Hand-over after the visit to the hire firm

The customer hires out groundworks machines and wants a walk-behind vibratory plate compactor for gravel, sand and trench fill. Its present machines are too weak for sub-base. We would build 400 a year.

What it has to do:
- Strike with at least 18 kN, at 80 to 100 Hz.
- Creep forward by itself, steered by hand, and stop shaking when the engine idles.
- Work up and down ramps of 1 in 4, outdoors, in wet and dust.
- Run 1,000 hours before its bearings need changing.

Size and handling:
- No wider than 650 mm anywhere, for trenches, and no longer than 1,300 mm ready to work.
- No more than 110 kg with oils and half a tank of fuel. This is the yard's limit for the class.
- Grip 850 to 1,100 mm above the ground. The operator must be able to take hold from either end without tools, because the machine can't always be turned.
- Operators bear down on the grip with up to 250 N to tip the machine.
- One crane hook lifts it. Allow for a snatch of 2 kN.
- Engine and hands must be isolated from the plate's shaking.
- Rotating parts must be out of reach as ISO 13857 asks.
- A belt, if there is one, must be changeable on site with the engine left on the machine.

The engine is the fleet's standard: 163 cm3 petrol, 4 kW at 3,600 rpm, 15 kg, recoil start. Its foot holes are 162 by 80 mm and the crankshaft lies 106 mm above the feet. The shaft is 19.05 mm across with a 4.76 mm key. Round it are four 5/16-24 holes on a 92 mm circle.

We are a small plate-working and welding shop. There are no press tools or permanent moulds, and welding and assembly are done by hand.

**Design reasoning**

**What 18 kN does to the machine**

The force is about seventeen times the weight of a 110 kg machine, so the plate leaves the ground at every turn. The shaken part must be stiff, and everything else must hang on rubber. The other load cases are 250 N down on the grip and a 2 kN snatch at the hook.

**Raising 60 Hz to 90**

The engine turns at 60 Hz, so an eccentric driven at crankshaft speed falls outside the 80 to 100 Hz band. A belt from a 120 mm to an 80 mm pitch diameter gives 5,400 rpm, or 90 Hz. Two counter-rotating shafts could also drive the plate backward, but they need gears and two more bearings, and nobody asks for powered reverse. I use one shaft, 142 mm ahead of the middle, so that the nose lifts more and the plate creeps forward. The speed of travel is left to test.

The weight is a half-round steel casting, 90 mm across and 152 long, welded to the shaft. It has about 2.8 kg at 22.4 mm offset, or 0.0625 kg m. At 565 rad/s that makes 20 kN.

A centrifugal clutch on the crankshaft engages near 2,000 rpm, so at idle the exciter coasts to rest.

**Bearings under a load that runs round**

Each bearing carries 10 kN. A ball bearing of 35 mm bore, rated at about 26 kN, lasts (2.6)³ = 18 million turns, or 54 hours. A 32207 tapered roller bearing of the same bore, rated at about 66 kN, gives 6.6^(10/3) = 540 million turns, or some 1,600 hours.

The load turns with the shaft, so it would work a loose cap about in its bore. The caps' spigots are therefore a press fit, and two jacking holes get each cap off again. Film shims under the closed cap set 0.2 mm of end play.

**Keeping the oil at the weight on a ramp**

The obvious oil bath is the whole hollow between sole, roof and side walls. It is about 500 mm long, so on a 1 in 4 ramp its level would differ by 125 mm from end to end. Instead a 140 mm tube, round about the shaft, is welded between the walls. It holds about 0.5 l, and the level stays the same under the shaft uphill and downhill. The weight dips about 11 mm and splashes both bearings. The hollow outside the tube stays dry.

**A base that is one weldment**

The sole is 10 mm S355, 440 mm wide and about 610 long, bent up at both ends. Two 12 mm walls stand on it as ribs and carry the caps. The sole weighs 23 kg, the heaviest piece. For a sole 500 mm wide with a flat of 354 mm I estimate 40 MPa at the weld toes under the rated force. This one has a flat of 294 mm and stands out 95 mm from the walls instead of 125, which gives 40 × (95/125)² × (500 × 354) / (440 × 294) = 32 MPa, against about 47 that they endure. The span between the walls bends it no harder. Stress goes with 1/thickness², so 9 mm would bring 39 MPa and 8 mm 49. I keep 10 mm, as gravel wears the sole thinner, and accept the mass.

The base is stress relieved, and only then are the bores and cap seats machined, both bores in one clamping.

**Rubber in shear**

The 5 mm deck with its engine, guards and handle weighs about 50 kg. Pads under it, loaded in compression, would be over three times as stiff as the same rubber in shear. So five cylinders of 50 by 40 mm lie across the machine, between brackets on the walls and the deck's skirts. With a shear modulus of 0.8 MPa each gives 0.8 × 1,963 / 40 = 39 N/mm, and the deck rides at about 10 Hz, far below 90.

**Tensioning and changing the belt**

A sprung idler would add a bearing in the dust. The engine slides instead: 83 mm in the deck's slots, which takes the belt's centres from 249 to 289 mm. Four lock nuts clamp it. With the handle and the hood off and the engine forward, a new belt goes down through a window in the deck and over the pulley's free end.

The sliding crankshaft needs a 169 by 86 mm slot in the guard's back. A 276 by 110 plate screwed to the engine covers it, laps it by 12 mm at both ends of the slide and stands 5 mm off.

**A handle for both ends**

A handle 35° above the ground would reach even the lowest grip height only at 990 mm from its pivot. With the sole's lip that makes over 1,340 mm. At 44.5° from upright, a 1,130 mm handle puts the grip at 963 mm and the machine within 1,150. It swings 89° over the engine guard, clears it by about 11 mm, and rests on a stop at either end.

The handle's cast mounts sit on four more rubber cylinders. Bearing down with 250 N puts 250 × 0.792 / 2 = 99 N m on each mount. On rubber alone the grip would sink by more than 150 mm, below the 850 limit. So each mount has two tongues that stand in windows of the skirt with 7 mm of play and meet it after about 4° of twist.

**The lifting point**

Two hoops of 25 by 2 mm tube and a peaked cross tube guard the engine and take the hook. As a simple beam of 280 mm the cross tube sees 2,000 × 180 × 100 / 280 = 129 N m, or 167 MPa in S355.

**Made and bought at 400 a year**

Plate is laser-cut and bent on the brake, which asks for generous radii and holes clear of the bends. Caps, weight and handle mounts are sand cast; the weight and the mounts keep the draft that this asks for, and the caps are turned. Shaft, pulley and pins are turned. Tubes are bent to one 60 mm radius; the ends of hoops and handle are pressed flat, and those of the cross tube coped. Deck and belt guard are zinc plated after welding, hoops and handle chromed, and the base painted with its seats masked.

Engine, clutch, belt, bearings, seal, taper bushing, rubber mounts and fasteners are bought.

**Order of assembly**

1. Weld the barrel between the walls, test it for leaks, then add sole, roof and brackets. Stress relieve, plug the roof's vent, machine and paint.
2. Fit the closed cap with shims, the shaft, and the open cap. Gauge the end play, then fit seal and pulley, and fill with oil.
3. Fit the rubber mounts, then lower the deck with its engine.
4. Fit slot cover, guard back, clutch and belt, then the hood and the engine guard.
5. Hold the handle in place and screw on its mounts from both sides.

**Check against the brief**

- Force and frequency: met, 20 kN at 90 Hz.
- Creeping forward: to be tested. Still at idle: met by the clutch if the engine idles below 2,000 rpm, which has to be confirmed with its maker.
- Ramps: met for the exciter's oil, as its chamber is round about the shaft. Climbing 1 in 4 and running in wet and dust are to be tested.
- Bearing life: about 1,600 hours calculated; to be tested, since heat takes up the end play. I estimate that it is gone when the shaft is 38 K warmer than the housing.
- Width: met, about 552 mm over the mounts' screw heads. Length: met, 1,146 mm at the worse end.
- Mass: not shown yet. I calculate 105.5 kg dry and about 108 ready to run. That leaves about 2 kg for a lower guard, any ribs and the plate's tolerance, to be proved on the scales. Whatever goes over must come off another piece. A sole 500 mm wide would add 26 × 60 / 500 = 3.1 kg and bring about 111, over the limit. The price of 440 mm is that each pass covers a narrower strip.
- Grip height: met, 963 mm at both ends. Under 250 N I expect it to stay above 870, only 20 mm over the limit, so that has to be measured.
- Hold from either end: met, as the handle swings 89° from stop to stop without tools.
- Tipping with 250 N: met from the rear by calculation. The heel's bend lies 118 mm behind the middle, where the grip gives 250 × 0.67 = 168 N m and the weight holds down with about 1,060 × 0.14 = 148. With the bend 60 mm further back it would be 250 × 0.61 = 153 N m against 1,060 × 0.2 = 212. From the front, over the bend 176 mm ahead of the middle, it is 250 × 0.616 = 154 N m against about 1,060 × 0.13 = 138. The sole's rear edge has to stay under the two brackets that the walls carry there, so the tail rises at only 12°, and it touches the ground once the front of the flat is 60 mm up. Both ends are close, and to be tested. The tube sees 117 MPa where it leaves the flat. The pins' welds, the bushes and the cast mounts are to be tested.
- Hook: the cross tube holds by calculation. Hoops, welds, lugs, the rubber mounts that the base hangs on and the level of the hang are to be proved under load.
- Isolation: to be tested at the grip and at the engine's feet.
- ISO 13857: missed. Hood, back and slot cover close the drive above the deck. The hood's feet run its full depth and the back's corners end 1 mm above the deck, because 10 mm gaps there would let a finger within about 40 mm of the belt, where 80 is asked. But a hand can reach the pulley from below, behind the skirt. That needs a lower guard before any sale; the guard will have to come off for a new belt. It has to be worked out how it closes round pulley and belt, also above the wall, while the base shakes against the deck, and how it comes out past the skirt.
- Belt change: met as drawn with the engine in place, but the handle must be unscrewed first, as its leg crosses the hood's way out. The lower guard must be made to come off on site too.

Three weak spots remain. The plain deck probably has resonances between about 40 and 85 Hz, close to the engine's 60, and must be measured on the first machine; ribs under the deck must then move any that lie near 60. Long running with one edge on a kerb could crack the sole's welds, though the separate barrel keeps the oil in. The stress there has to be worked out before release, and the sole ribbed outside the walls if it is over 47 MPa. And no jack screw helps to tension the belt; the fitter pushes the engine back by hand.

**An open pulley**

The model that follows still has its pulley open from below. The guarding holds up its release, because fingers are at stake.

design.py (build123d, millimetres) builds the pieces and their assembly, and ends with product, the parts list, where each made piece names the folder of its shop programs. Its other words: bodies: what moves as one, the first standing still; joins: how the copies of a body hold; joints: a tree, each at 0 in the pose drawn; holds_by: the pair that keeps a setting, or hand, or load; stops: copies that meet at the end of a range; couples: gears, screws, belts and cables; order: each copy with the way it comes from, and how far; show: about six seconds of the product at work; in_place: wound, tied or threaded where it sits; yearly: how many are made in a year; spec: the ratings, loads, sizes and flows of such a product. Part 1 of 2:

FILE: design.py
"""Vibratory plate compactor. +x is the front, the belt runs on the +y side."""
from functools import cache
from math import asin, atan2, cos, degrees, hypot, pi, radians, sin, tan

from build123d import *


def polar(start, length, angle):
    return start[0] + length * cos(radians(angle)), start[1] + length * sin(radians(angle))


# Sole: the corners of its upper face
SOLE_W, SOLE_T, SOLE_R = 440, 10, 25
HEEL_X, HEEL_L, HEEL_ANGLE, HEEL_CORNER = -118, 150, 12, 20  # the bend is far enough forward to tip the machine over it
TOE_X, RAMP_L, RAMP_ANGLE = 176, 98, 17
LIP_L, LIP_ANGLE, LIP_CORNER = 122, 59, 6
LIP_HOLE, LIP_HOLE_PITCH, LIP_HOLE_EDGE = 11, 180, 18
HEEL, TOE = (HEEL_X, SOLE_T), (TOE_X, SOLE_T)
NOSE = polar(TOE, RAMP_L, RAMP_ANGLE)
SOLE_LINE = [polar(HEEL, HEEL_L, 180 - HEEL_ANGLE), HEEL, TOE, NOSE, polar(NOSE, LIP_L, LIP_ANGLE)]

# Exciter housing
EXCITER_X, EXCITER_Z = 142, 88
WALL_Y, WALL_T, WALL_REAR_Z = 125, 12, 95
WALL_TOP, WALL_BORE, CROWN = 174, 100, 45
SEAT_D, SEAT_DEPTH = 141, 1  # the caps' seats, faced after welding
ROOF_Z, ROOF_T, ROOF_R, ROOF_W = 164, 4, 8, 2 * (WALL_Y - WALL_T)
ROOF_LINE = [polar(HEEL, HEEL_L - 16, 180 - HEEL_ANGLE), (EXCITER_X - CROWN, ROOF_Z), (EXCITER_X + CROWN, ROOF_Z), polar(TOE, RAMP_L - 16, RAMP_ANGLE)]
ROOF_VENT_D, ROOF_VENT_AT = 5, 60  # vents the hollow under the roof until the stress relief is over; it is then tapped Rp1/8 and plugged
BARREL_D, BARREL_WALL = 140, 4  # the oil chamber round the weight: its 0.5 l wet weight and rollers on any slope

# Exciter, measured along its axis from midway between the caps
CAP_D, CAP_T, CAP_PCD, CAP_SCREWS = 140, 12, 120, 6
OIL_HOLES = [polar((0, 0), CAP_PCD / 2, angle) for angle in (270, 330)]  # the drain, and the filler whose lip is the oil level
JACK_HOLES = [polar((0, 0), CAP_PCD / 2, angle) for angle in (30, 210)]  # two M8 screws push a cap off
PLUG_D, PLUG_PITCH, OIL_HOLE_D = 9.73, 0.907, 9  # Rp1/8 pipe thread
SHIMS, SHIM_BORE = (0.25, 0.125, 0.05), WALL_BORE + 1  # under the closed cap, as many of each as the end play asks
SPIGOT_D, SPIGOT_L, PILOT_D, PILOT_L = WALL_BORE + 0.05, 22, WALL_BORE - 0.4, 10  # p6 in H7: the spigot carries the load that runs round
CUP_DEPTH, RELIEF_D, RELIEF_DEPTH = 20, 62, 23
BEARING_BORE, BEARING_D, BEARING_T, CONE_W, CUP_W = 35, 72, 24.25, 23, 19  # ISO 355 bearing 32207
SEAL_BORE, SEAL_D, SEAL_W, SEAL_GRIP = 30, 47, 7, 0.3  # DIN 3760 seal, pressed in from outside
SEAL_MOUTH_D, SEAL_MOUTH_L, SEAL_RAMP = 47.6, 1.5, 5  # lead-ins for its rim and its lip
JOURNAL_D, CUP_SEAT_D = BEARING_BORE + 0.02, BEARING_D - 0.04  # m6, and P7 where the load runs round
END_PLAY, FIT_LOSS = 0.2, 0.2  # the play that is gauged cold, and what the press fits take up besides
EXCITER_Y = -sum(SHIMS) / 2
CAP_Y = WALL_Y - SEAT_DEPTH - EXCITER_Y
CUP_Y = CAP_Y - SPIGOT_L + CUP_DEPTH
SHOULDER_Y = CUP_Y - BEARING_T - (END_PLAY + FIT_LOSS) / 2
SHAFT_D, SHAFT_END_D, SEAL_TRACK_Y, SHAFT_END_Y = 45, 25.4, 138, 178  # the end is 1 in, for the bushing and its 1/4 in key
WEIGHT_D, WEIGHT_L, WEIGHT_DRAFT = 90, 152, 1.5  # 0.06 kg m: 20 kN at 5,400 rpm
SADDLE_D = SHAFT_D + 2  # as cast it beds on the shaft
KEY_W, KEY_D, KEY_H, KEY_SEAT, KEY_Y = 6.35, 22.2, 9.5, 6.3, 160  # Woodruff key 807, 1/4 x 7/8 in

# Belt drive: ISO 4183 grooves for an AX32 belt
BELT_Y, BELT_W, BELT_H, BELT_ABOVE, BELT_ANGLE, GROOVE_BELOW = 154, 11, 8, 2.75, 36, 9
CLUTCH_PD, CLUTCH_ANGLE, DRUM_D, PULLEY_PD, PULLEY_ANGLE = 120, 38, 106, 80, 34
PULLEY_D, PULLEY_RIM, PULLEY_W, PULLEY_HUB_D = PULLEY_PD + 2 * BELT_ABOVE, 20, 22, 66
TAPER_D, TAPER, BUSHING_PCD, BUSHING_D, BUSHING_L, BUSHING_FLANGE = 41.3, 1 / 16, 50.8, 63.5, 31.75, 6.35  # split taper bushing H
PULLEY_TAP, PULLEY_DRILL = 13, 17
PULLEY_Y = BELT_Y - EXCITER_Y - PULLEY_RIM / 2

# Deck; places on a skirt are measured down its slope
DECK_L, DECK_W, DECK_Z, DECK_T, DECK_R, FLARE = 660, 410, 207, 5, 10, 15
SKIRT_START = (DECK_R + DECK_T) * tan(radians(90 - FLARE) / 2)  # the slanted edge begins below the bend
SKIRT_CORNERS = [(237, 139), (161, 156)]
BASE_DROP, BASE_ISOLATOR_X, MOUNT_DROP, HANDLE_ISOLATOR_X = 57, 245, 61, 60
FIFTH_ISOLATOR_X = -170  # on the belt's side
BELT_WINDOW, BELT_WINDOW_X = (190, 36), 69
SLOT_W, SLIDE_FORE, SLIDE_BACK = 9, 35, 48  # the engine slides: 14 off the belt's centres to fit it, 25 on to take it up
SLOT_X, SLOT_TRAVEL = (SLIDE_FORE - SLIDE_BACK) / 2, SLIDE_FORE + SLIDE_BACK
SNUBBERS, SNUBBER, SNUBBER_GAP = [(-106, 14), (106, 14)], (20, 14), 7  # a handle mount's tongues meet the skirt after 4 degrees of twist
CLEAR_12, CLEAR_10, CLEAR_8 = 13.5, 11, 9
SKIRT = Plane((0, -DECK_W / 2, DECK_Z), x_dir=(1, 0, 0), z_dir=(0, -cos(radians(FLARE)), sin(radians(FLARE))))
BASE_SEAT, MOUNT_SEAT = (SKIRT.location * Pos(0, -drop) for drop in (BASE_DROP, MOUNT_DROP))
SIDES = [Location(), Rot(0, 0, 180)]
SKIRT_SCREWS = [(-BASE_ISOLATOR_X, BASE_ISOLATOR_X), (-BASE_ISOLATOR_X, BASE_ISOLATOR_X, -FIFTH_ISOLATOR_X)]
SKIRT_HOLES = [[(x, -BASE_DROP) for x in screws] + [(x, -MOUNT_DROP) for x in (-HANDLE_ISOLATOR_X, HANDLE_ISOLATOR_X)] for screws in SKIRT_SCREWS]

# Isolators and their brackets
BASE_ISOLATOR, HANDLE_ISOLATOR, ISOLATOR_THREAD = (50, 40), (50, 35), 14
BRACKET_W, BRACKET_T, BRACKET_R, BRACKET_Z, BRACKET_OVER = 36, 10, 13, 70, 22
BRACKET_FACE = BASE_SEAT * Pos(0, 0, -DECK_T - BASE_ISOLATOR[1])
BRACKET_EYE = (BRACKET_FACE.position.Y, BRACKET_FACE.position.Z)
BRACKET_LINE = [(-WALL_Y, BRACKET_Z), (BRACKET_EYE[0] - (BRACKET_EYE[1] - BRACKET_Z) * tan(radians(FLARE)), BRACKET_Z), polar(BRACKET_EYE, BRACKET_OVER, 90 - FLARE)]
GUSSET_T, GUSSET_ROOT, GUSSET_RISE = 8, 15, 32

# Engine: SAE J609 shaft of 3/4 in with a 3/16 in key, feet 162 x 80
CRANK_X, CRANK_H, SPACER_D, SPACER_T, FOOT_T = 19, 106, 26, 8, 16
CRANK_D, CRANK_KEY, CRANK_KEY_L, CRANK_SHOULDER_Y, CRANK_END_Y = 19.05, 4.76, 38.1, 103, 163
HUB_END_Y = CRANK_END_Y + 1  # the clutch's hub stands past the shaft and its key, so that the washer clamps the hub alone
STUD_X, STUD_Y, STUD_L = (-94, 68), 40, 50
BAR_L, BAR_W, BAR_T, BAR_HOLE = 120, 40, 5, 8.2
CRANK_Z = DECK_Z + SPACER_T + CRANK_H
STUDS = [(x, y) for x in STUD_X for y in (-STUD_Y, STUD_Y)]
CASE_Y, FAN_Y, RECOIL_Y, CYLINDER_TILT = -55, -108, -148, 19
COVER_Y, CRANK_BOSS_D = 85, 64  # the crankcase on the belt's side
UNF_D, UNF_PITCH = 7.94, 1.058  # 5/16-24
FLANGE_PCD, FLANGE_TAP, FLANGE_SCREW_L = 92, 16, 15.9  # SAE J609 flange A: four 5/16-24 holes round the crankshaft
FLANGE_HOLES = [polar((0, 0), FLANGE_PCD / 2, angle) for angle in range(45, 360, 90)]
GRIP_AT, PULL_ANGLE = (-106, -134, 37), 143
THROTTLE_AT, THROTTLE_ANGLE, THROTTLE_TRAVEL, CHOKE_AT = (-140, -50, 126), -62, -30, (-160, -112, 92)
FILLER_AT, KNOB_AT, CLEANER_NUT_AT = (24, 7, 231), (-185, -59, 233), (-252, -88, 69)

# Belt guard
HOOD_X, HOOD_BASE, HOOD_W, HOOD_H, HOOD_LEAN, HOOD_TOP_R = 26, 143, 96, 190, 10, 30  # room for the clutch over the engine's whole slide
HOOD_T, HOOD_R, HOOD_FOOT, HOOD_RELIEF = 3, 5, 40, 10
SLOT_COVER_GAP, SLOT_COVER_LAP = 5, 12  # the cover slides and rocks with the engine: clear of the back, yet too close for a finger, and past the slot's edge at both ends of the slide
HOOD_Y = COVER_Y + SLOT_COVER_GAP + 2 * HOOD_T
HOOD_SCREW_X, HOOD_SCREW_Y, HOOD_SCREW_PITCH, HOOD_SLOT_L = 167, 61, 34, 54
BACK_FOOT, BACK_FOOT_L, BACK_SCREWS = 36, 240, [(-100, 20), (100, 20)]
BACK_TOP_L, TOP_SCREWS = 150, [(-55, 20), (55, 20)]  # the back's top flange is screwed under the hood
BACK_SLOT_W, BACK_SLOT_R = 86, 10  # passes the crankshaft's boss and the heads of the cover's screws
SLOT_COVER_W, SLOT_COVER_HOLE = BACK_SLOT_W + 2 * SLOT_COVER_LAP, CRANK_BOSS_D + 2
NUT_PILOT = 12.5  # DIN 929 weld nut M10
HOOD_TOP = HOOD_BASE - HOOD_H * tan(radians(HOOD_LEAN))
FOOT_SCREWS = [(x, HOOD_SCREW_Y + y / 2) for x in (-HOOD_SCREW_X, HOOD_SCREW_X) for y in (-HOOD_SCREW_PITCH, HOOD_SCREW_PITCH)]
HOOD_SCREWS = [(HOOD_X + x, HOOD_Y + y) for x, y in FOOT_SCREWS + BACK_SCREWS]

# Engine guard
TUBE_D, TUBE_WALL, TUBE_R = 25, 2, 60
FLAT_W, FLAT_T, FLAT_BLEND, FLAT_END = pi * (TUBE_D - TUBE_WALL) / 2 + TUBE_WALL, 2 * TUBE_WALL, 1.2 * TUBE_D, 21
VENT_D, VENT_ANGLE, DRAIN_ABOVE = 4, 45, 10  # let the plating bath in and out
LUG_X, LUG_W, LUG_H, LUG_T, LUG_HOLE_Z = 255, 32, 50, 10, 33
HOOP_Y, HOOP_H, HOOP_LEAN, HOOP_FLAT = 174, 492, 13.5, 44
LUG_Y = HOOP_Y - TUBE_D / 2
HOOP_TOP = polar((LUG_X, DECK_Z + LUG_HOLE_Z), HOOP_H, 90 + HOOP_LEAN)
PEAK, COPE_LAND = (40, 72), 7
CROSS_LINE = [(-HOOP_TOP[0], 0), PEAK, (HOOP_TOP[0], 0)]

# Handle and its mounts
HANDLE_L, HANDLE_TOP_Y, HANDLE_FOOT_Y, HANDLE_FLAT, HANDLE_LEAN, PIVOT_Z = 1130, 178, 238, 90, 44.5, 157
HANDLE_RANGE = [-2 * HANDLE_LEAN, 0]
PIVOT_D, PIN_D, PIN_L, PIN_INSIDE, PIVOT_DEPTH, BOSS_D, BOSS_Y = 16, 15.9, 26, 5, 18, 44, HANDLE_FOOT_Y + 4
BUSH_D, BUSH_L, BUSH_FLANGE_D, BUSH_FLANGE = 18, 9, 24, 1
KEEPER_L, KEEPER_DEPTH, PIN_GROOVE_D, PIN_GROOVE_W = 12, 11.5, 12, 4.5  # a set screw's dog runs in the pin's groove and keeps it in
PIN_GROOVE_AT = PIN_INSIDE + BOSS_Y - HANDLE_FOOT_Y + KEEPER_DEPTH
MOUNT_TOP, MOUNT_BOTTOM, MOUNT_CORNER = (152, 38), (98, -40), 14
MOUNT_FACE, MOUNT_EDGE, MOUNT_GAP, MOUNT_CHANNEL = 45, 7, 12, 90
MOUNT_T, MOUNT_DRAFT, BOSS_H, BOSS_RISE = 8, 2, 22, 1
STOP_AT, STOP_ANGLE, STOP_H, STOP_TIP = (51.3, 29), 45, 22, 2.5  # the ribs that the edge of the handle's flat lies along
PIVOT = MOUNT_SEAT.inverse() * Plane((0, -BOSS_Y, PIVOT_Z), x_dir=(1, 0, 0), z_dir=(0, 1, 0)).location
KEEPER = PIVOT * Pos(0, PIN_GROOVE_D / 2 + 0.3 + KEEPER_L, -KEEPER_DEPTH) * Rot(-90, 0, 0)

UP = (Align.CENTER, Align.CENTER, Align.MIN)
DOWN = (Align.CENTER, Align.CENTER, Align.MAX)


def strip(line, radius, thickness, side):
    """The section of a bent plate that lies to one side of a line."""
    with BuildSketch(mode=Mode.PRIVATE) as section:
        with BuildLine():
            FilletPolyline(*line, radius=radius)
            offset(amount=thickness, side=side)
        make_face()
    return section.sketch


def slope(start, end):
    return degrees(atan2(end[1] - start[1], end[0] - start[0]))


def face_at(point, angle):
    """The upper face of a plate that climbs toward the front at this angle."""
    return Plane((point[0], 0, point[1]), x_dir=(0, 1, 0), z_dir=(-sin(radians(angle)), 0, cos(radians(angle))))


def turned(outline):
    """A round piece about z, from its half section (radius, height)."""
    with BuildPart(mode=Mode.PRIVATE) as piece:
        with BuildSketch(Plane.XZ):
            Polygon(*outline, align=None)
        revolve(axis=Axis.Z)
    return piece.part


def vee(below, above, angle):
    """The belt's flanks, from below the pitch line to above it, as (radius, height)."""
    half = lambda r: BELT_W / 2 + r * tan(radians(angle / 2))
    return [(above, -half(above)), (-below, -half(-below)), (-below, half(-below)), (above, half(above))]


# Vibrating base

ROOF_RISE = slope(*ROOF_LINE[:2])
ROOF_VENT = face_at(polar(ROOF_LINE[0], ROOF_VENT_AT, ROOF_RISE), ROOF_RISE).offset(ROOF_T)


def make_sole():
    with BuildPart() as sole:
        with BuildSketch(Plane.XZ):
            add(strip(SOLE_LINE, SOLE_R, SOLE_T, Side.RIGHT))
        extrude(amount=SOLE_W / 2, both=True)
        corners = sole.edges().filter_by(GeomType.LINE).filter_by(lambda e: abs(e.length - SOLE_T) < 0.01)
        fillet(corners.group_by(Axis.X)[0], HEEL_CORNER)
        corners = sole.edges().filter_by(GeomType.LINE).filter_by(lambda e: abs(e.length - SOLE_T) < 0.01)
        fillet(corners.group_by(Axis.X)[-1], LIP_CORNER)
        with Locations(face_at(polar(NOSE, LIP_L - LIP_HOLE_EDGE, LIP_ANGLE), LIP_ANGLE)), GridLocations(LIP_HOLE_PITCH, 0, 3, 1):
            Hole(LIP_HOLE / 2, SOLE_T)
    return sole.part


def wall_outline(hand):
    """Seen from outside: hand is 1 on the right of the machine, -1 on the left."""
    with BuildSketch(mode=Mode.PRIVATE) as outline:
        with BuildLine():
            rear, front = polar(HEEL, HEEL_L - 1, 180 - HEEL_ANGLE), polar(NOSE, LIP_L / 2, LIP_ANGLE)
            FilletPolyline(rear, HEEL, TOE, NOSE, front, radius=SOLE_R)
            FilletPolyline(front, (EXCITER_X + CROWN, WALL_TOP), (EXCITER_X - CROWN, WALL_TOP), (rear[0], WALL_REAR_Z), rear, radius=WALL_T / 2)
        make_face()
        if hand < 0:
            mirror(about=Plane.YZ, mode=Mode.REPLACE)
    return outline.sketch


def housing_wall(hand):
    with BuildPart(mode=Mode.PRIVATE) as wall:
        with BuildSketch():
            add(wall_outline(hand))
        extrude(amount=WALL_T, dir=(0, 0, 1))
        with Locations((hand * EXCITER_X, EXCITER_Z, WALL_T)):
            CounterBoreHole(WALL_BORE / 2, SEAT_D / 2, SEAT_DEPTH)
            with PolarLocations(CAP_PCD / 2, CAP_SCREWS):
                Hole(8 / 2)
            if hand > 0:
                with Locations(OIL_HOLES):
                    Hole(OIL_HOLE_D / 2)
    return wall.part


def make_right_wall():
    return housing_wall(1)


def make_left_wall():
    return housing_wall(-1)


def make_housing_roof():
    with BuildPart() as roof:
        with BuildSketch(Plane.XZ):
            add(strip(ROOF_LINE, ROOF_R, ROOF_T, Side.LEFT))
        extrude(amount=ROOF_W / 2, both=True)
        with Locations(ROOF_VENT):
            Hole(PLUG_D / 2, ROOF_T)
    return roof.part


def make_exciter_barrel():
    with BuildPart() as barrel:
        Cylinder(BARREL_D / 2, ROOF_W)
        Hole(BARREL_D / 2 - BARREL_WALL)
    return barrel.part


def make_bracket():
    with BuildPart() as bracket:
        with BuildSketch(Plane.YZ):
            add(strip(BRACKET_LINE, BRACKET_R + BRACKET_T, BRACKET_T, Side.RIGHT))
        extrude(amount=BRACKET_W / 2, both=True)
        with Locations(BRACKET_FACE):
            Hole(CLEAR_12 / 2, BRACKET_T)
    return bracket.part


def make_gusset():
    """Stands in the bracket's bend; the origin is where the bracket's foot meets the wall."""
    knee = (BRACKET_LINE[1][0] + WALL_Y + BRACKET_T / tan(radians(90 - FLARE) / 2), 0)
    with BuildPart() as gusset:
        with BuildSketch() as outline:
            Polygon(knee, (0, 0), (0, GUSSET_ROOT), polar(knee, GUSSET_RISE, 90 - FLARE), align=None)
            fillet(outline.vertices().sort_by(Axis.X)[0], BRACKET_R)
        extrude(amount=GUSSET_T)
    return gusset.part


# Exciter: each piece stands on its axis z

SHAFT_STEPS = [(JOURNAL_D, -SHOULDER_Y - CONE_W, -SHOULDER_Y), (SHAFT_D, -SHOULDER_Y, SHOULDER_Y), (JOURNAL_D, SHOULDER_Y, SHOULDER_Y + CONE_W),
               (SEAL_BORE, SHOULDER_Y + CONE_W, SEAL_TRACK_Y), (SHAFT_END_D, SEAL_TRACK_Y, SHAFT_END_Y)]
LEAD_IN, CENTRE_D = 1, 5
CENTRE_DEPTH = CENTRE_D / 2 / tan(radians(30))


def make_exciter_shaft():
    with BuildPart() as shaft:
        for d, start, end in SHAFT_STEPS:
            with Locations((0, 0, start)):
                Cylinder(d / 2, end - start, align=UP)
        with Locations((0, 0, SEAL_TRACK_Y)):
            Cone(SEAL_BORE / 2, SHAFT_END_D / 2, SEAL_RAMP, align=UP)
        rims = [(JOURNAL_D, -SHOULDER_Y - CONE_W), (JOURNAL_D, SHOULDER_Y + CONE_W), (SHAFT_END_D, SHAFT_END_Y)]
        chamfer([e for e in shaft.edges().filter_by(GeomType.CIRCLE) if any(hypot(e.radius - d / 2, e.arc_center.Z - z) < 0.01 for d, z in rims)], LEAD_IN)
        for end in Pos(0, 0, SHAFT_STEPS[0][1]), Pos(0, 0, SHAFT_END_Y) * Rot(180, 0, 0):
            with Locations(end):
                Cone(CENTRE_D / 2, 0, CENTRE_DEPTH, align=UP, mode=Mode.SUBTRACT)
        with BuildSketch(Plane.YZ), Locations((SHAFT_END_D / 2 - KEY_SEAT + KEY_D / 2, KEY_Y)):
            Circle(KEY_D / 2)
        extrude(amount=KEY_W / 2, both=True, mode=Mode.SUBTRACT)
    return shaft.part


def make_weight():
    with BuildPart() as weight:
        with BuildSketch(Plane.XZ):
            Rectangle(2 * WEIGHT_D, WEIGHT_L)
        extrude(amount=WEIGHT_D / 2, taper=WEIGHT_DRAFT)
        Cylinder(WEIGHT_D / 2, WEIGHT_L, mode=Mode.INTERSECT)
        with Locations((0, (SADDLE_D - SHAFT_D) / 2)):
            Hole(SADDLE_D / 2)
    return weight.part

def cap(bores):
    """z = 0 is the flange's joint face; the bores go in from the spigot."""
    with BuildPart(mode=Mode.PRIVATE) as piece:
        Cylinder(CAP_D / 2, CAP_T, align=UP)
        Cylinder(PILOT_D / 2, SPIGOT_L, align=DOWN)
        Cylinder(SPIGOT_D / 2, SPIGOT_L - PILOT_L - LEAD_IN, align=DOWN)
        with Locations((0, 0, PILOT_L - SPIGOT_L)):
            Cone(PILOT_D / 2, SPIGOT_D / 2, LEAD_IN, align=UP)
        with Locations((0, 0, -SPIGOT_L)):
            for d, depth in bores:
                Cylinder(d / 2, depth, align=UP, mode=Mode.SUBTRACT)
        rims = piece.edges().filter_by(GeomType.CIRCLE).group_by(Axis.Z)
        chamfer([*rims[0], rims[-1].sort_by(SortBy.RADIUS)[-1]], LEAD_IN)
        with PolarLocations(CAP_PCD / 2, CAP_SCREWS):
            Hole(CLEAR_8 / 2)
        with Locations(JACK_HOLES):
            Hole(8 / 2)
    return piece.part


CLOSED_BORES = [(CUP_SEAT_D, CUP_DEPTH), (RELIEF_D, RELIEF_DEPTH)]
OPEN_BORES = CLOSED_BORES + [(SEAL_D, SPIGOT_L + CAP_T)]


def make_closed_cap():
    with BuildPart() as closed:
        add(cap(CLOSED_BORES))
        with Locations(OIL_HOLES):
            Hole(PLUG_D / 2)
    return closed.part


def make_open_cap():
    with BuildPart() as opened:
        add(cap(OPEN_BORES))
        with Locations((0, 0, CAP_T)):
            Cone(SEAL_D / 2, SEAL_MOUTH_D / 2, SEAL_MOUTH_L, align=DOWN, mode=Mode.SUBTRACT)
    return opened.part

def make_shim(thickness):
    """Holes for the cap's screws, and between them for the oil and the jacking screws."""
    with BuildPart() as shim:
        Cylinder(CAP_D / 2, thickness, align=UP)
        Hole(SHIM_BORE / 2)
        with PolarLocations(CAP_PCD / 2, 2 * CAP_SCREWS):
            Hole(CLEAR_8 / 2)
    return shim.part


def make_pulley():
    with BuildPart() as pulley:
        Cylinder(PULLEY_D / 2, PULLEY_RIM, align=UP)
        Cylinder(PULLEY_HUB_D / 2, PULLEY_W, align=UP)
        with BuildSketch(Plane.XZ), Locations((PULLEY_PD / 2, PULLEY_RIM / 2)):
            Polygon(*vee(GROOVE_BELOW, BELT_H, PULLEY_ANGLE), align=None)
        revolve(axis=Axis.Z, mode=Mode.SUBTRACT)
        Cone((TAPER_D - TAPER * PULLEY_W) / 2, TAPER_D / 2, PULLEY_W, align=UP, mode=Mode.SUBTRACT)
        with Locations((0, 0, PULLEY_W)), PolarLocations(BUSHING_PCD / 2, 2):
            Hole(6 / 2, PULLEY_TAP)
            Hole(5 / 2, PULLEY_DRILL)
    return pulley.part


# Deck

def make_deck():
    half = [(DECK_L / 2, -SKIRT_START), *[(x, -drop) for x, drop in SKIRT_CORNERS]]
    hem = polar((DECK_W / 2, DECK_Z), SKIRT_START + 0.01, FLARE - 90)
    with BuildPart() as deck:
        with BuildSketch(Plane.YZ):
            add(strip([(-hem[0], hem[1]), (-DECK_W / 2, DECK_Z), (DECK_W / 2, DECK_Z), hem], DECK_R + DECK_T, DECK_T, Side.RIGHT))
        extrude(amount=DECK_L / 2, both=True)
        for side, holes in zip(SIDES, SKIRT_HOLES):
            with BuildSketch(side * SKIRT.location):
                Polygon(*[(-x, y) for x, y in half], *half[::-1], align=None)
                with Locations(holes):
                    Circle(CLEAR_12 / 2, mode=Mode.SUBTRACT)
                add(snubber_windows(), mode=Mode.SUBTRACT)
            extrude(amount=-DECK_T)
        with BuildSketch(Plane.XY.offset(DECK_Z)):
            add(deck_openings())
        extrude(amount=-DECK_T, mode=Mode.SUBTRACT)
    return deck.part


def snubber_windows():
    with BuildSketch(mode=Mode.PRIVATE) as windows:
        with Locations((0, -MOUNT_DROP)), Locations(SNUBBERS):
            RectangleRounded(*(size + 2 * SNUBBER_GAP for size in SNUBBER), SNUBBER_GAP)
    return windows.sketch


def deck_openings():
    """The belt's window, slots for the engine's studs, and holes for the weld nuts."""
    with BuildSketch(mode=Mode.PRIVATE) as openings:
        with Locations((BELT_WINDOW_X, BELT_Y)):
            RectangleRounded(*BELT_WINDOW, DECK_T)
        with Locations(STUDS), Locations((SLOT_X, 0)):
            SlotCenterToCenter(SLOT_TRAVEL, SLOT_W)
        with Locations(HOOD_SCREWS):
            Circle(NUT_PILOT / 2)
    return openings.sketch


def make_lug():
    with BuildPart() as lug:
        with BuildSketch() as outline:
            Rectangle(LUG_W, LUG_H, align=(Align.CENTER, Align.MIN))
            fillet(outline.vertices().group_by(Axis.Y)[-1], 2)
            with Locations((0, LUG_HOLE_Z)):
                Circle(CLEAR_12 / 2, mode=Mode.SUBTRACT)
        extrude(amount=LUG_T)
    return lug.part


def make_stud_bar():
    with BuildPart() as bar:
        with BuildSketch():
            RectangleRounded(BAR_W, BAR_L, 3)
            with GridLocations(0, 2 * STUD_Y, 1, 2):
                Circle(BAR_HOLE / 2, mode=Mode.SUBTRACT)
        extrude(amount=BAR_T)
    return bar.part


def make_spacer():
    with BuildPart() as spacer:
        Cylinder(SPACER_D / 2, SPACER_T, align=UP)
        Hole(CLEAR_8 / 2)
    return spacer.part


def hood_line():
    """The inner face of the belt guard, from foot to foot."""
    half = [(HOOD_BASE + HOOD_FOOT, 0), (HOOD_BASE, 0), (HOOD_TOP, HOOD_H)]
    return [*[(-x, z) for x, z in half], *half[::-1]], [HOOD_R + HOOD_T, HOOD_TOP_R, HOOD_TOP_R, HOOD_R + HOOD_T]


def make_belt_hood():
    with BuildPart() as hood:
        with BuildSketch(Plane.XZ):
            add(strip(*hood_line(), HOOD_T, Side.LEFT))
        extrude(amount=-HOOD_W)
        with BuildSketch(), Locations((0, HOOD_SCREW_Y)), GridLocations(2 * HOOD_SCREW_X, 0, 2, 1):
            SlotOverall(HOOD_SLOT_L, CLEAR_10, rotation=90)
        extrude(amount=HOOD_T, mode=Mode.SUBTRACT)
        with Locations((0, 0, HOOD_H)), Locations(TOP_SCREWS):
            Hole(CLEAR_10 / 2, HOOD_T)
    return hood.part


def hood_outline():
    with BuildSketch(mode=Mode.PRIVATE) as outline:
        Polygon(*hood_line()[0][-2:0:-1], align=None)
        fillet(outline.vertices().group_by(Axis.Y)[-1], HOOD_TOP_R)
    return outline.sketch


def make_hood_face():
    with BuildPart() as face:
        extrude(hood_outline(), amount=HOOD_T, dir=(0, 0, 1))
    return face.part


def back_outline():
    """The hood is pushed against this plate; the slot cover shuts its slot."""
    with BuildSketch(mode=Mode.PRIVATE) as outline:
        add(hood_outline())
        offset(amount=HOOD_T)
        with Locations((0, 1)):  # the corners end 1 mm above the deck, too close for a finger
            Rectangle(3 * HOOD_BASE, 2 * HOOD_T, align=(Align.CENTER, Align.MAX), mode=Mode.SUBTRACT)
        for height, length in (0, BACK_FOOT_L), (HOOD_H, BACK_TOP_L):  # room for the foot and the top flange, and their bend reliefs
            with Locations((0, height)):
                Rectangle(length, 2 * HOOD_RELIEF, mode=Mode.SUBTRACT)
                with GridLocations(length + HOOD_T, 0, 2, 1):
                    SlotCenterToCenter(2 * HOOD_RELIEF, HOOD_T, rotation=90, mode=Mode.SUBTRACT)
        with Locations((CRANK_X + SLOT_X - HOOD_X, CRANK_Z - DECK_Z)):
            RectangleRounded(SLOT_TRAVEL + BACK_SLOT_W, BACK_SLOT_W, BACK_SLOT_R, mode=Mode.SUBTRACT)
    return outline.sketch


def make_hood_back():
    with BuildPart() as back:
        with BuildSketch(Plane.XZ):
            add(back_outline())
        extrude(amount=HOOD_T)
        with BuildSketch(Plane.YZ):
            add(strip([(-HOOD_T, HOOD_RELIEF), (-HOOD_T, 0), (BACK_FOOT, 0)], HOOD_R + HOOD_T, HOOD_T, Side.LEFT))
        extrude(amount=BACK_FOOT_L / 2, both=True)
        with Locations(BACK_SCREWS):
            Hole(CLEAR_10 / 2, HOOD_T)
        with BuildSketch(Plane.YZ):
            add(strip([(-HOOD_T, HOOD_H - HOOD_RELIEF), (-HOOD_T, HOOD_H), (BACK_FOOT, HOOD_H)], HOOD_R + HOOD_T, HOOD_T, Side.RIGHT))
        extrude(amount=BACK_TOP_L / 2, both=True)
        with Locations((0, 0, HOOD_H)), Locations(TOP_SCREWS):
            Hole(NUT_PILOT / 2, HOOD_T)
    return back.part


def make_slot_cover():
    """Screwed to the engine's flange, about the crankshaft."""
    with BuildPart() as cover:
        with BuildSketch():
            RectangleRounded(2 * SLOT_TRAVEL + SLOT_COVER_W, SLOT_COVER_W, BACK_SLOT_R + SLOT_COVER_LAP)
        extrude(amount=HOOD_T)
        Hole(SLOT_COVER_HOLE / 2)
        with Locations(FLANGE_HOLES):
            Hole(CLEAR_8 / 2)
    return cover.part


# Tubes

def flat_end(length, shift):
    """A tube's end pressed shut, along z from its tip; the flat is thin along x, and shifted that way."""
    with BuildPart(mode=Mode.PRIVATE) as end:
        with BuildSketch(), Locations((shift, 0)):
            SlotOverall(FLAT_W, FLAT_T, rotation=90)
        extrude(amount=length)
        for inset, mode in (0, Mode.ADD), (2 * TUBE_WALL - 0.02, Mode.SUBTRACT):
            with BuildSketch(Plane.XY.offset(length)), Locations((shift, 0)):
                SlotOverall(FLAT_W - inset, FLAT_T - inset, rotation=90)
            with BuildSketch(Plane.XY.offset(length + FLAT_BLEND)):
                SlotOverall(TUBE_D - inset + 0.02, TUBE_D - inset, rotation=90)
            loft(ruled=True, mode=mode)
    return end.part


def tube(points):
    with BuildPart(mode=Mode.PRIVATE) as piece:
        with BuildLine() as path:
            FilletPolyline(*points, radius=TUBE_R)
        with BuildSketch(Plane(points[0], z_dir=points[1] - points[0])):
            Circle(TUBE_D / 2)
            Circle(TUBE_D / 2 - TUBE_WALL, mode=Mode.SUBTRACT)
        sweep(path=path.wire())
    return piece.part


def u_line(foot_y, top_y, height):
    """Tip, corner, corner and tip of a U whose eyes lie on the y axis."""
    eye, corner = Vector(0, foot_y, 0), Vector(0, top_y, height)
    tip = eye - (corner - eye).normalized() * FLAT_END
    return [Vector(0, -tip.Y, tip.Z), Vector(0, -top_y, height), corner, tip]


def u_tube(line, flat, shift, hole):
    legs = [Plane(tip, x_dir=(corner - tip).cross(Vector(1, 0, 0)) * -tip.Y, z_dir=corner - tip) for tip, corner in (line[:2], line[:1:-1])]
    with BuildPart(mode=Mode.PRIVATE) as piece:
        add(tube([legs[0].offset(flat + FLAT_BLEND).origin, *line[1:3], legs[1].offset(flat + FLAT_BLEND).origin]))
        with Locations(*legs):
            add(flat_end(flat, shift))
        with Locations(Plane.XZ):
            Hole(hole / 2)
        with Locations(*[Plane(leg.offset(flat + FLAT_BLEND + DRAIN_ABOVE).origin, z_dir=leg.x_dir) for leg in legs]):
            Cylinder(VENT_D / 2, TUBE_D, align=UP, mode=Mode.SUBTRACT)
    return piece.part


HOOP_LINE, HANDLE_LINE = u_line(HOOP_Y, HOOP_Y, HOOP_H), u_line(HANDLE_FOOT_Y, HANDLE_TOP_Y, HANDLE_L)


def make_hoop():
    with BuildPart() as hoop:
        add(u_tube(HOOP_LINE, HOOP_FLAT, (TUBE_D - FLAT_T) / 2, CLEAR_12))
        with Locations(Pos(0, 0, HOOP_H) * Rot(0, VENT_ANGLE, 0)):  # opens into the cross tube
            Cylinder(VENT_D / 2, TUBE_D, align=UP, mode=Mode.SUBTRACT)
    return hoop.part


def make_handle():
    return u_tube(HANDLE_LINE, HANDLE_FLAT, 0, PIVOT_D)


def cross_line():
    rear, peak, front = (Vector(p) for p in CROSS_LINE)
    return [rear + (peak - rear).normalized() * COPE_LAND, peak, front + (peak - front).normalized() * COPE_LAND]


def make_cross_tube():
    with BuildPart() as cross:
        add(tube(cross_line()))
        with Locations(CROSS_LINE[0], CROSS_LINE[2]):
            Hole(TUBE_D / 2)
    return cross.part


def make_handle_pin():
    with BuildPart() as pin:
        Cylinder(PIN_D / 2, PIN_L, align=UP)
        chamfer(pin.edges().filter_by(GeomType.CIRCLE), LEAD_IN)
        with Locations((0, 0, PIN_GROOVE_AT)):
            Cylinder(PIN_D / 2, PIN_GROOVE_W, mode=Mode.SUBTRACT)
            Cylinder(PIN_GROOVE_D / 2, PIN_GROOVE_W)
    return pin.part


def mount_outline():
    with BuildSketch(mode=Mode.PRIVATE) as outline:
        Polygon(MOUNT_BOTTOM, MOUNT_TOP, (-MOUNT_TOP[0], MOUNT_TOP[1]), (-MOUNT_BOTTOM[0], MOUNT_BOTTOM[1]), align=None)
        fillet(outline.vertices(), MOUNT_CORNER)
    return outline.sketch


def mount_channel(depth):
    """The room for handle and isolators between the mount's ends, which leaves a stop at each end of the swing."""
    top = polar(STOP_AT, STOP_H, 90 - STOP_ANGLE)
    with BuildPart(mode=Mode.PRIVATE) as channel:
        with BuildSketch(Plane.XZ) as section:
            Trapezoid(2 * MOUNT_CHANNEL + 2, depth, 90 - MOUNT_DRAFT, align=(Align.CENTER, Align.MIN))
            fillet(section.vertices().group_by(Axis.Y)[-1], 3)
        extrude(amount=MOUNT_FACE, both=True)
        with BuildSketch(Plane.XY.offset(depth + 1)):
            Polygon(STOP_AT, (STOP_AT[0], STOP_AT[1] - STOP_TIP), (HANDLE_ISOLATOR_X, STOP_AT[1]), (MOUNT_TOP[0], STOP_AT[1]), (MOUNT_TOP[0], top[1]), top, align=None)
            mirror(about=Plane.YZ)
        extrude(amount=STOP_H, dir=(0, 0, -1), taper=MOUNT_DRAFT, mode=Mode.SUBTRACT)
    return channel.part


def mount_casting(stock=0.0):
    """z = 0 is the skirt's face; the ends turn in toward it. stock lies on the isolators' pads."""
    back = MOUNT_FACE - MOUNT_T
    with BuildPart(mode=Mode.PRIVATE) as mount:
        with BuildSketch(Plane.XY.offset(back)) as outline:
            add(mount_outline())
        extrude(amount=MOUNT_T, taper=MOUNT_DRAFT)
        fillet(mount.edges().group_by(Axis.Z)[-1], MOUNT_EDGE)
        extrude(outline.sketch, amount=MOUNT_GAP - back, taper=MOUNT_DRAFT)
        add(mount_channel(back - 1), mode=Mode.SUBTRACT)
        with BuildSketch(Plane.XY.offset(MOUNT_GAP)), Locations(SNUBBERS):
            RectangleRounded(*SNUBBER, 3)
        extrude(amount=-MOUNT_GAP - DECK_T - 3, taper=MOUNT_DRAFT)
        fillet(mount.edges(Select.LAST).group_by(Axis.Z)[-1], 2)
        with BuildSketch(Plane.XY.offset(back)), GridLocations(2 * HANDLE_ISOLATOR_X, 0, 2, 1):
            Circle(HANDLE_ISOLATOR[0] / 2 + 1.5)
        extrude(amount=HANDLE_ISOLATOR[1] - back - stock, taper=45)
        with BuildSketch(Plane.XY.offset(back)), Locations((0, BOSS_RISE)):
            Circle(BOSS_D / 2)
        extrude(amount=-BOSS_H, taper=FLARE)  # its underside is square to the set screw
        fillet(mount.edges(Select.LAST).group_by(Axis.Z)[-1], 3)
    return mount.part


def make_handle_mount():
    with BuildPart() as mount:
        add(mount_casting())
        with Locations(PIVOT):
            Cylinder(BOSS_D / 2, BOSS_H, align=UP, mode=Mode.SUBTRACT)
            Hole(BUSH_D / 2, PIVOT_DEPTH)
        with Locations(KEEPER):
            Hole(6 / 2, KEEPER_L)
        with GridLocations(2 * HANDLE_ISOLATOR_X, 0, 2, 1):
            Hole(CLEAR_12 / 2, MOUNT_FACE)
    return mount.part


# Engine, bought: built about its crankshaft

def slab(outline, corner, y0, y1):
    """A prism across the machine, from an outline in x and z."""
    with BuildPart(mode=Mode.PRIVATE) as piece:
        with BuildSketch(Plane.XZ.offset(-y0)) as sketch:
            Polygon(*outline, align=None)
            fillet(sketch.vertices(), corner)
        extrude(amount=y1 - y0, dir=(0, 1, 0))
    return piece.part


def tiers(rows, ruled=True):
    """A body through rounded rectangles: (z, x0, x1, y0, y1, corner)."""
    with BuildPart(mode=Mode.PRIVATE) as piece:
        for z, x0, x1, y0, y1, corner in rows:
            with BuildSketch(Plane.XY.offset(z)), Locations(((x0 + x1) / 2, (y0 + y1) / 2)):
                RectangleRounded(x1 - x0, y1 - y0, corner)
        loft(ruled=ruled)
    return piece.part


@cache
def make_engine():
    barrel = Plane((0, 14, 0), x_dir=(0, 1, 0), z_dir=(-cos(radians(CYLINDER_TILT)), 0, sin(radians(CYLINDER_TILT))))
    with BuildPart(mode=Mode.PRIVATE) as engine:
        add(tiers([(z, -134, 68, CASE_Y, -CASE_Y, 6) for z in (-CRANK_H, FOOT_T - CRANK_H)]))
        add(slab([(-94, -98), (30, -98), (34, -50), (88, -40), (88, 50), (50, 95), (-60, 95), (-94, 40)], 8, CASE_Y, COVER_Y))
        with Locations(Plane.XZ):
            Cylinder(CRANK_BOSS_D / 2, CRANK_SHOULDER_Y - 4, align=DOWN)
        with BuildSketch(barrel.offset(70)):
            RectangleRounded(76, 76, 16)
        extrude(amount=150)
        with BuildSketch([barrel.offset(112 + 9 * i) for i in range(9)]):  # cooling fins
            RectangleRounded(96, 96, 10)
        extrude(amount=3)
        with BuildSketch(barrel.offset(198)):  # cylinder head
            RectangleRounded(96, 104, 14)
        extrude(amount=42)
        with BuildSketch(barrel.offset(240)):  # valve cover and its flange
            RectangleRounded(94, 112, 20)
        extrude(amount=5)
        with BuildSketch(barrel.offset(245)):
            chamfer(Rectangle(80, 100).vertices(), 26)
        extrude(amount=32, taper=8)
        fillet(engine.faces().sort_by(Axis(barrel.origin, barrel.z_dir))[-1].edges(), 6)
        with BuildSketch(barrel.offset(245)), GridLocations(72, 90, 2, 2):
            RegularPolygon(5.5, 6)
        extrude(amount=6)
        add(tiers([(z, -226, -160, -84, -20, 6) for z in (41, 80)]))  # carburettor and its bowl
        add(Pos(-208, -70) * turned([(0, 0), (6, 0), (6, 7), (19, 9), (23, 14), (23, 41), (0, 41)]))
        add(tiers([(z, -50, 86, -50, 70, 8) for z in (50, 117)]))  # seat of the tank
        add(tiers([(z, -235, -190, 30, 62, 12) for z in (100, 148)]))  # exhaust neck
        with Locations((*THROTTLE_AT[:2], 60)):
            Cylinder(9, THROTTLE_AT[2] - 60, align=UP)
            Cylinder(4, THROTTLE_AT[2] - 54, align=UP)
        with Locations((*THROTTLE_AT[:2], THROTTLE_AT[2] + 3)):
            Cylinder(7, 5, align=UP)
        add(tiers([(z, -160, -125, -50, -10, 4) for z in (50, 70)]))
        with Locations(Plane.YZ.offset(-94)), Locations((0, -76)):  # oil drain plug
            Cylinder(8, 12, align=DOWN)
        with Locations([(x - CRANK_X, y, -CRANK_H) for x, y in STUDS]):
            Cylinder(5, FOOT_T, align=UP, mode=Mode.SUBTRACT)
        with Locations(Plane.XZ):
            Cylinder(12.55, CRANK_SHOULDER_Y, align=DOWN, mode=Mode.SUBTRACT)
        with Locations(Plane.XZ.offset(-COVER_Y)), Locations(FLANGE_HOLES):
            Hole(UNF_D / 2, FLANGE_TAP)
    return engine.part


def make_fan_cover():
    with BuildPart() as cover:
        with BuildSketch(Plane.XZ.offset(-CASE_Y)) as outline:
            Circle(101)
            Polygon((0, 101), (-140, 101), (-140, -46), (-62, -99), (0, -101), align=None)
            fillet(outline.vertices().filter_by(lambda v: v.X < -50), 14)
        extrude(amount=CASE_Y - FAN_Y)
        fillet(cover.edges().group_by(Axis.Y)[0], 10)
        add(slab([(-140, -46), (-104, -46), (-104, 40), (-140, 40)], 4, CASE_Y - 20, 0))  # cylinder shroud
        with Locations(Plane.XZ.offset(84)), PolarLocations(103, 1, 36):  # stop switch
            Box(14, 36, 28)
        add(make_engine(), mode=Mode.SUBTRACT)
    return cover.part

def make_recoil_starter():
    depth = FAN_Y - RECOIL_Y
    with BuildPart() as recoil:
        add(turned([(0, 0), (91, 0), (91, 3), (85, 4), (79, depth), (0, depth)]))
        fillet(recoil.edges().group_by(Axis.Z)[-1], 8)
        with Locations((0, 0, depth)):
            Cylinder(38, 2, align=UP)
            with PolarLocations(56, 32):  # air slots
                Box(24, 4.5, 16, mode=Mode.SUBTRACT)
        with Locations((0, 0, depth + 2)):
            Cylinder(34, 1.5, align=DOWN, mode=Mode.SUBTRACT)
        for height in 11, 21:
            for start in 20, 70, 195, 245, 330:
                with BuildSketch(Plane.XZ.rotated((0, 0, start))), Locations((84, height)):
                    Rectangle(14, 4)
                revolve(axis=Axis.Z, revolution_arc=42, mode=Mode.SUBTRACT)
        with Locations(Pos(GRIP_AT[0], GRIP_AT[2], FAN_Y - GRIP_AT[1]) * Rot(0, 0, PULL_ANGLE)), Locations((-20, 0)):  # rope guide
            Box(50, 24, 24, align=(Align.MAX, Align.CENTER, Align.CENTER))
        with PolarLocations(88, 3, 105), Locations((0, 0, 3)):
            Cylinder(5, 5, align=UP)
    return recoil.part


def make_starter_grip():
    with BuildPart() as grip:
        with BuildSketch():
            RectangleRounded(20, 78, 8)
        extrude(amount=10, both=True)
        fillet(grip.edges().filter_by(Plane.XY), 4)
        with Locations(Plane.YZ):
            Cone(7, 10, 20, align=DOWN)
        with Locations(Plane.YZ.offset(10)):
            Hole(5, 5)
    return grip.part


def make_rope_knot():
    with BuildPart() as knot:
        with Locations(Plane.YZ.offset(5)):
            Cylinder(4.5, 8, align=UP)
        fillet(knot.edges().group_by(Axis.X)[-1], 3)
    return knot.part

def make_fuel_tank():
    with BuildPart() as tank:
        add(tiers([(117, -68, 114, -100, 112, 18), (152, -80, 128, -106, 120, 24), (160, -80, 128, -106, 120, 24)]))
        fillet(tank.edges().group_by(Axis.Z)[0], 6)
        add(tiers([(z, -87, 135, -113, 127, 28) for z in (160, 163)]))
        add(tiers([(163, -80, 128, -106, 120, 26), (190, -77, 125, -103, 117, 28), (210, -73, 121, -98, 112, 30), (222, -58, 106, -76, 90, 34), (229, -22, 70, -36, 50, 40)], ruled=False))
        with Locations(FILLER_AT):
            Cylinder(30, 6, align=DOWN)
        with BuildSketch(Plane((26, -101.5, 187), x_dir=(1, 0, 0), z_dir=(0, -cos(radians(8)), sin(radians(8))))):  # sunk panel
            RectangleRounded(136, 36, 3)
        extrude(amount=10, mode=Mode.SUBTRACT)
    return tank.part


def make_fuel_cap():
    with BuildPart() as fuel_cap:
        Cylinder(42, 12, align=UP)
        fillet(fuel_cap.edges().group_by(Axis.Z)[-1], 6)
        with PolarLocations(49, 8):
            Hole(11)
    return fuel_cap.part


def make_air_cleaner():
    with BuildPart() as cleaner:
        add(tiers([(41, -248, -160, -108, -56, 10), (100, -250, -160, -108, -46, 10), (140, -253, -114, -108, -14, 12), (161, -253, -114, -108, -10, 12)]))
        add(tiers([(z, -255, -112, -110, -8, 14) for z in (161, 164)]))
        add(tiers([(164, -253, -114, -108, -10, 12), (214, -251, -116, -106, -12, 12), (229, -240, -124, -96, -22, 10)]))
        with Locations(KNOB_AT):
            Cylinder(24, 4, align=DOWN)
        with Locations(Plane(CLEANER_NUT_AT, z_dir=(1, 0, 0))):
            Cylinder(8, 6, align=UP)
        add(make_engine(), mode=Mode.SUBTRACT)
    return cleaner.part


def make_wing_nut():
    with BuildPart() as nut:
        Cone(9, 6, 10, align=UP)
        with BuildSketch(Plane.XZ):
            Polygon((-7, 2), (7, 2), (17, 16), (9, 19), (0, 9), (-9, 19), (-17, 16), align=None)
        extrude(amount=1.5, both=True)
    return nut.part


def make_muffler():
    with BuildPart() as muffler:
        add(tiers([(148, -274, -134, 16, 96, 6), (156, -280, -130, 12, 100, 8), (220, -280, -130, 12, 100, 8), (236, -262, -140, 24, 90, 6)]))
        with Locations((-202, 14, 226)), GridLocations(11, 0, 9, 1):  # slots of the heat shield
            Box(5, 16, 14, mode=Mode.SUBTRACT)
        with Locations((-200, 57, 236)), GridLocations(0, 16, 1, 3):
            Box(90, 5, 6, mode=Mode.SUBTRACT)
        with Locations(Plane.YZ.offset(-280)), Locations((56, 188)), GridLocations(22, 20, 3, 3):
            Box(8, 12, 8, mode=Mode.SUBTRACT)
    return muffler.part


def make_throttle_lever():
    with BuildPart() as lever:
        with BuildSketch():
            Circle(10)
            with Locations((44, 0)):
                SlotOverall(100, 14)
            Circle(4.1, mode=Mode.SUBTRACT)
        extrude(amount=3)
        with Locations((74, -6, 3)):
            Box(36, 3, 14, align=DOWN)
    return lever.part


def make_choke_lever():
    with BuildPart() as lever:
        Box(20, 8, 8)
        fillet(lever.edges(), 2)
    return lever.part


def make_crankshaft():
    with BuildPart() as crank:
        Cylinder(12.5, CRANK_SHOULDER_Y, align=UP)
        Cylinder(CRANK_D / 2, CRANK_END_Y, align=UP)
        with Locations((0, CRANK_D / 2, CRANK_END_Y)):
            Box(CRANK_KEY, CRANK_KEY + 0.6, CRANK_KEY_L, align=DOWN, mode=Mode.SUBTRACT)
        with Locations((0, 0, CRANK_END_Y)):
            Hole(UNF_D / 2, 24)
    return crank.part


# Other bought parts

def make_clutch():
    groove = [(CLUTCH_PD / 2 + r, BELT_Y + h) for r, h in vee(GROOVE_BELOW, BELT_ABOVE, CLUTCH_ANGLE)]
    rim, start, end = CLUTCH_PD / 2 + BELT_ABOVE, CRANK_SHOULDER_Y, HUB_END_Y
    with BuildPart() as clutch:
        add(turned([(CRANK_D / 2, start), (18, start), (18, start + 4), (DRUM_D / 2, start + 4), (DRUM_D / 2, BELT_Y - 10), (rim, BELT_Y - 10), *groove,
                    (rim, BELT_Y + 10), (46, BELT_Y + 10), (44, BELT_Y + 4), (20, BELT_Y + 4), (20, end), (CRANK_D / 2, end)]))
        with Locations((0, CRANK_D / 2)):
            Box(CRANK_KEY, CRANK_KEY, 2 * end, align=UP, mode=Mode.SUBTRACT)
    return clutch.part


def make_crank_key():
    return Box(CRANK_KEY, CRANK_KEY, CRANK_KEY_L, align=DOWN)


def make_belt():
    """About the crankshaft, in the plane of the grooves."""
    far = (EXCITER_X - CRANK_X, EXCITER_Z - CRANK_Z)
    way, wrap = slope((0, 0), far), 90 - degrees(asin((CLUTCH_PD - PULLEY_PD) / 2 / hypot(*far)))
    with BuildPart() as belt:
        with BuildLine() as path:
            big = CenterArc((0, 0), CLUTCH_PD / 2, way + wrap, 360 - 2 * wrap)
            small = CenterArc(far, PULLEY_PD / 2, way - wrap, 2 * wrap)
            Line(big @ 1, small @ 0)
            Line(small @ 1, big @ 0)
        with BuildSketch(Plane(big @ 0, x_dir=big @ 0, z_dir=big % 0)):
            Polygon(*vee(BELT_H - BELT_ABOVE, BELT_ABOVE, BELT_ANGLE), align=None)
        sweep(path=path.wire())
    return belt.part


def make_bearing_cone():
    return turned([(BEARING_BORE / 2, 1.5), (BEARING_BORE / 2 + 1.5, 0), (26, 0), (26, 2), (33.5, 3), (33.5, BEARING_T - CUP_W), (29.5, CONE_W - 1), (22, CONE_W - 1), (22, CONE_W), (BEARING_BORE / 2, CONE_W)])


def make_bearing_cup():
    return turned([(33.5, BEARING_T - CUP_W), (BEARING_D / 2, BEARING_T - CUP_W), (BEARING_D / 2, BEARING_T - 1.5), (BEARING_D / 2 - 1.5, BEARING_T), (29.5, BEARING_T), (29.5, CONE_W - 1)])


def make_oil_seal():
    lip, rim = SEAL_BORE / 2 - SEAL_GRIP, (SEAL_D + SEAL_GRIP) / 2
    return turned([(lip, 1), (17, 1), (17, 5), (21.5, 5), (21.5, 0), (rim - 0.8, 0), (rim, 0.8), (rim, SEAL_W), (SEAL_BORE / 2, SEAL_W), (16, 5), (lip, 3)])


def make_woodruff_key():
    with BuildPart() as key:
        with BuildSketch(Plane.YZ):
            Circle(KEY_D / 2)
            split(bisect_by=Plane.YZ.offset(KEY_H - KEY_D / 2), keep=Keep.BOTTOM)
        extrude(amount=KEY_W / 2, both=True)
    return key.part


def make_bushing():
    neck = BUSHING_L - BUSHING_FLANGE
    with BuildPart() as bushing:
        Cone((TAPER_D - TAPER * PULLEY_W) / 2, (TAPER_D + TAPER * (neck - PULLEY_W)) / 2, neck, align=UP)
        with Locations((0, 0, neck)):
            Cylinder(BUSHING_D / 2, BUSHING_FLANGE, align=UP)
        Hole(SHAFT_END_D / 2)
        with PolarLocations(BUSHING_PCD / 2, 2):
            Hole(7 / 2)
        with PolarLocations(BUSHING_PCD / 2, 2, 45):  # for jacking it off
            Hole(6 / 2)
        with Locations((0, SHAFT_END_D / 2)):
            Box(KEY_W, 2 * (KEY_H - KEY_SEAT) + 0.4, 80, mode=Mode.SUBTRACT)
        with Locations((0, -25)):
            Box(1.5, 30, 80, mode=Mode.SUBTRACT)
    return bushing.part


def make_oil_plug():
    with BuildPart() as plug:
        with Locations((0, 0, 2)):
            Cylinder(PLUG_D / 2, 10, align=DOWN)
            Box(7, 7, 7, align=UP)
    return plug.part


def make_pivot_bush():
    rim, end = (BUSH_D + 0.04) / 2, BUSH_FLANGE - BUSH_L
    return turned([(PIVOT_D / 2, end), (rim, end), (rim, 0), (BUSH_FLANGE_D / 2, 0), (BUSH_FLANGE_D / 2, BUSH_FLANGE), (PIVOT_D / 2, BUSH_FLANGE)])


def make_keeper_screw():
    with BuildPart() as keeper:
        Cylinder(6 / 2, KEEPER_L - 3, align=DOWN)
        Cylinder(4 / 2, KEEPER_L, align=DOWN)
        with BuildSketch():
            RegularPolygon(3 / 2, 6, major_radius=False)
        extrude(amount=-3.5, mode=Mode.SUBTRACT)
    return keeper.part


def isolator(d, length):
    with BuildPart() as piece:
        Cylinder(d / 2, length, align=UP)
        with Locations((0, 0, 0), (0, 0, length)):
            Hole(12 / 2, ISOLATOR_THREAD)
    return piece.part


def hexagon(flats, height):
    with BuildPart(mode=Mode.PRIVATE) as head:
        with BuildSketch():
            RegularPolygon(flats / 2, 6, major_radius=False)
        extrude(amount=height)
        add(turned([(0, 0), (flats, 0), (flats, height - flats * 0.29), (flats / 2, height), (0, height)]), mode=Mode.INTERSECT)
    return head.part


def screw(d, length, flats, head):
    with BuildPart() as piece:
        Cylinder(d / 2, length, align=DOWN)
        chamfer(piece.edges().group_by(Axis.Z)[0], 0.6)
        add(hexagon(flats, head))
    return piece.part


def lock_nut(d, flats, height, overall):
    with BuildPart() as nut:
        add(hexagon(flats, height))
        with Locations((0, 0, height)):
            Cone(0.47 * flats, 0.4 * flats, overall - height, align=UP)
        Hole(d / 2)
    return nut.part


def washer(bore, d, thickness):
    return turned([(bore / 2, 0), (d / 2, 0), (d / 2, thickness), (bore / 2, thickness)])


def make_weld_nut():
    with BuildPart() as nut:
        add(hexagon(17, 8))
        Cylinder(NUT_PILOT / 2 - 0.1, 1, align=DOWN)
        Hole(10 / 2)
    return nut.part


def make_weld_screw():
    return turned([(0, -STUD_L), (4, -STUD_L), (4, 0), (9, 0), (9, 3), (0, 3)])


WASHER_8, WASHER_10, WASHER_12 = 1.6, 2, 2.5

if __name__ == "__main__":
    across = Rot(-90, 0, 0) * Rot(0, 0, 180)  # z along +y, y up
    exciter, crank = Pos(EXCITER_X, EXCITER_Y, EXCITER_Z) * across, Pos(CRANK_X, 0, CRANK_Z) * across
    ends = [exciter * Rot(0, 180, 0), exciter]
    engine = Pos(CRANK_X, 0, CRANK_Z)
    grip = engine * Pos(GRIP_AT) * Rot(90, 0, 0) * Rot(0, 0, PULL_ANGLE)
    swing = Pos(0, 0, PIVOT_Z) * Rot(0, HANDLE_LEAN, 0)
    flip, up = Rot(180, 0, 0), lambda z: Pos(0, 0, z)
    base_seats = [side * Pos(x, 0, 0) for side, screws in zip(SIDES, SKIRT_SCREWS) for x in screws]
    skirt_seats = [seat * BASE_SEAT for seat in base_seats]
    mount_seats = [side * MOUNT_SEAT * Pos(x, 0, 0) for side in SIDES for x in (-HANDLE_ISOLATOR_X, HANDLE_ISOLATOR_X)]
    skirt_heads = skirt_seats + [seat * up(-DECK_T) * flip for seat in mount_seats]
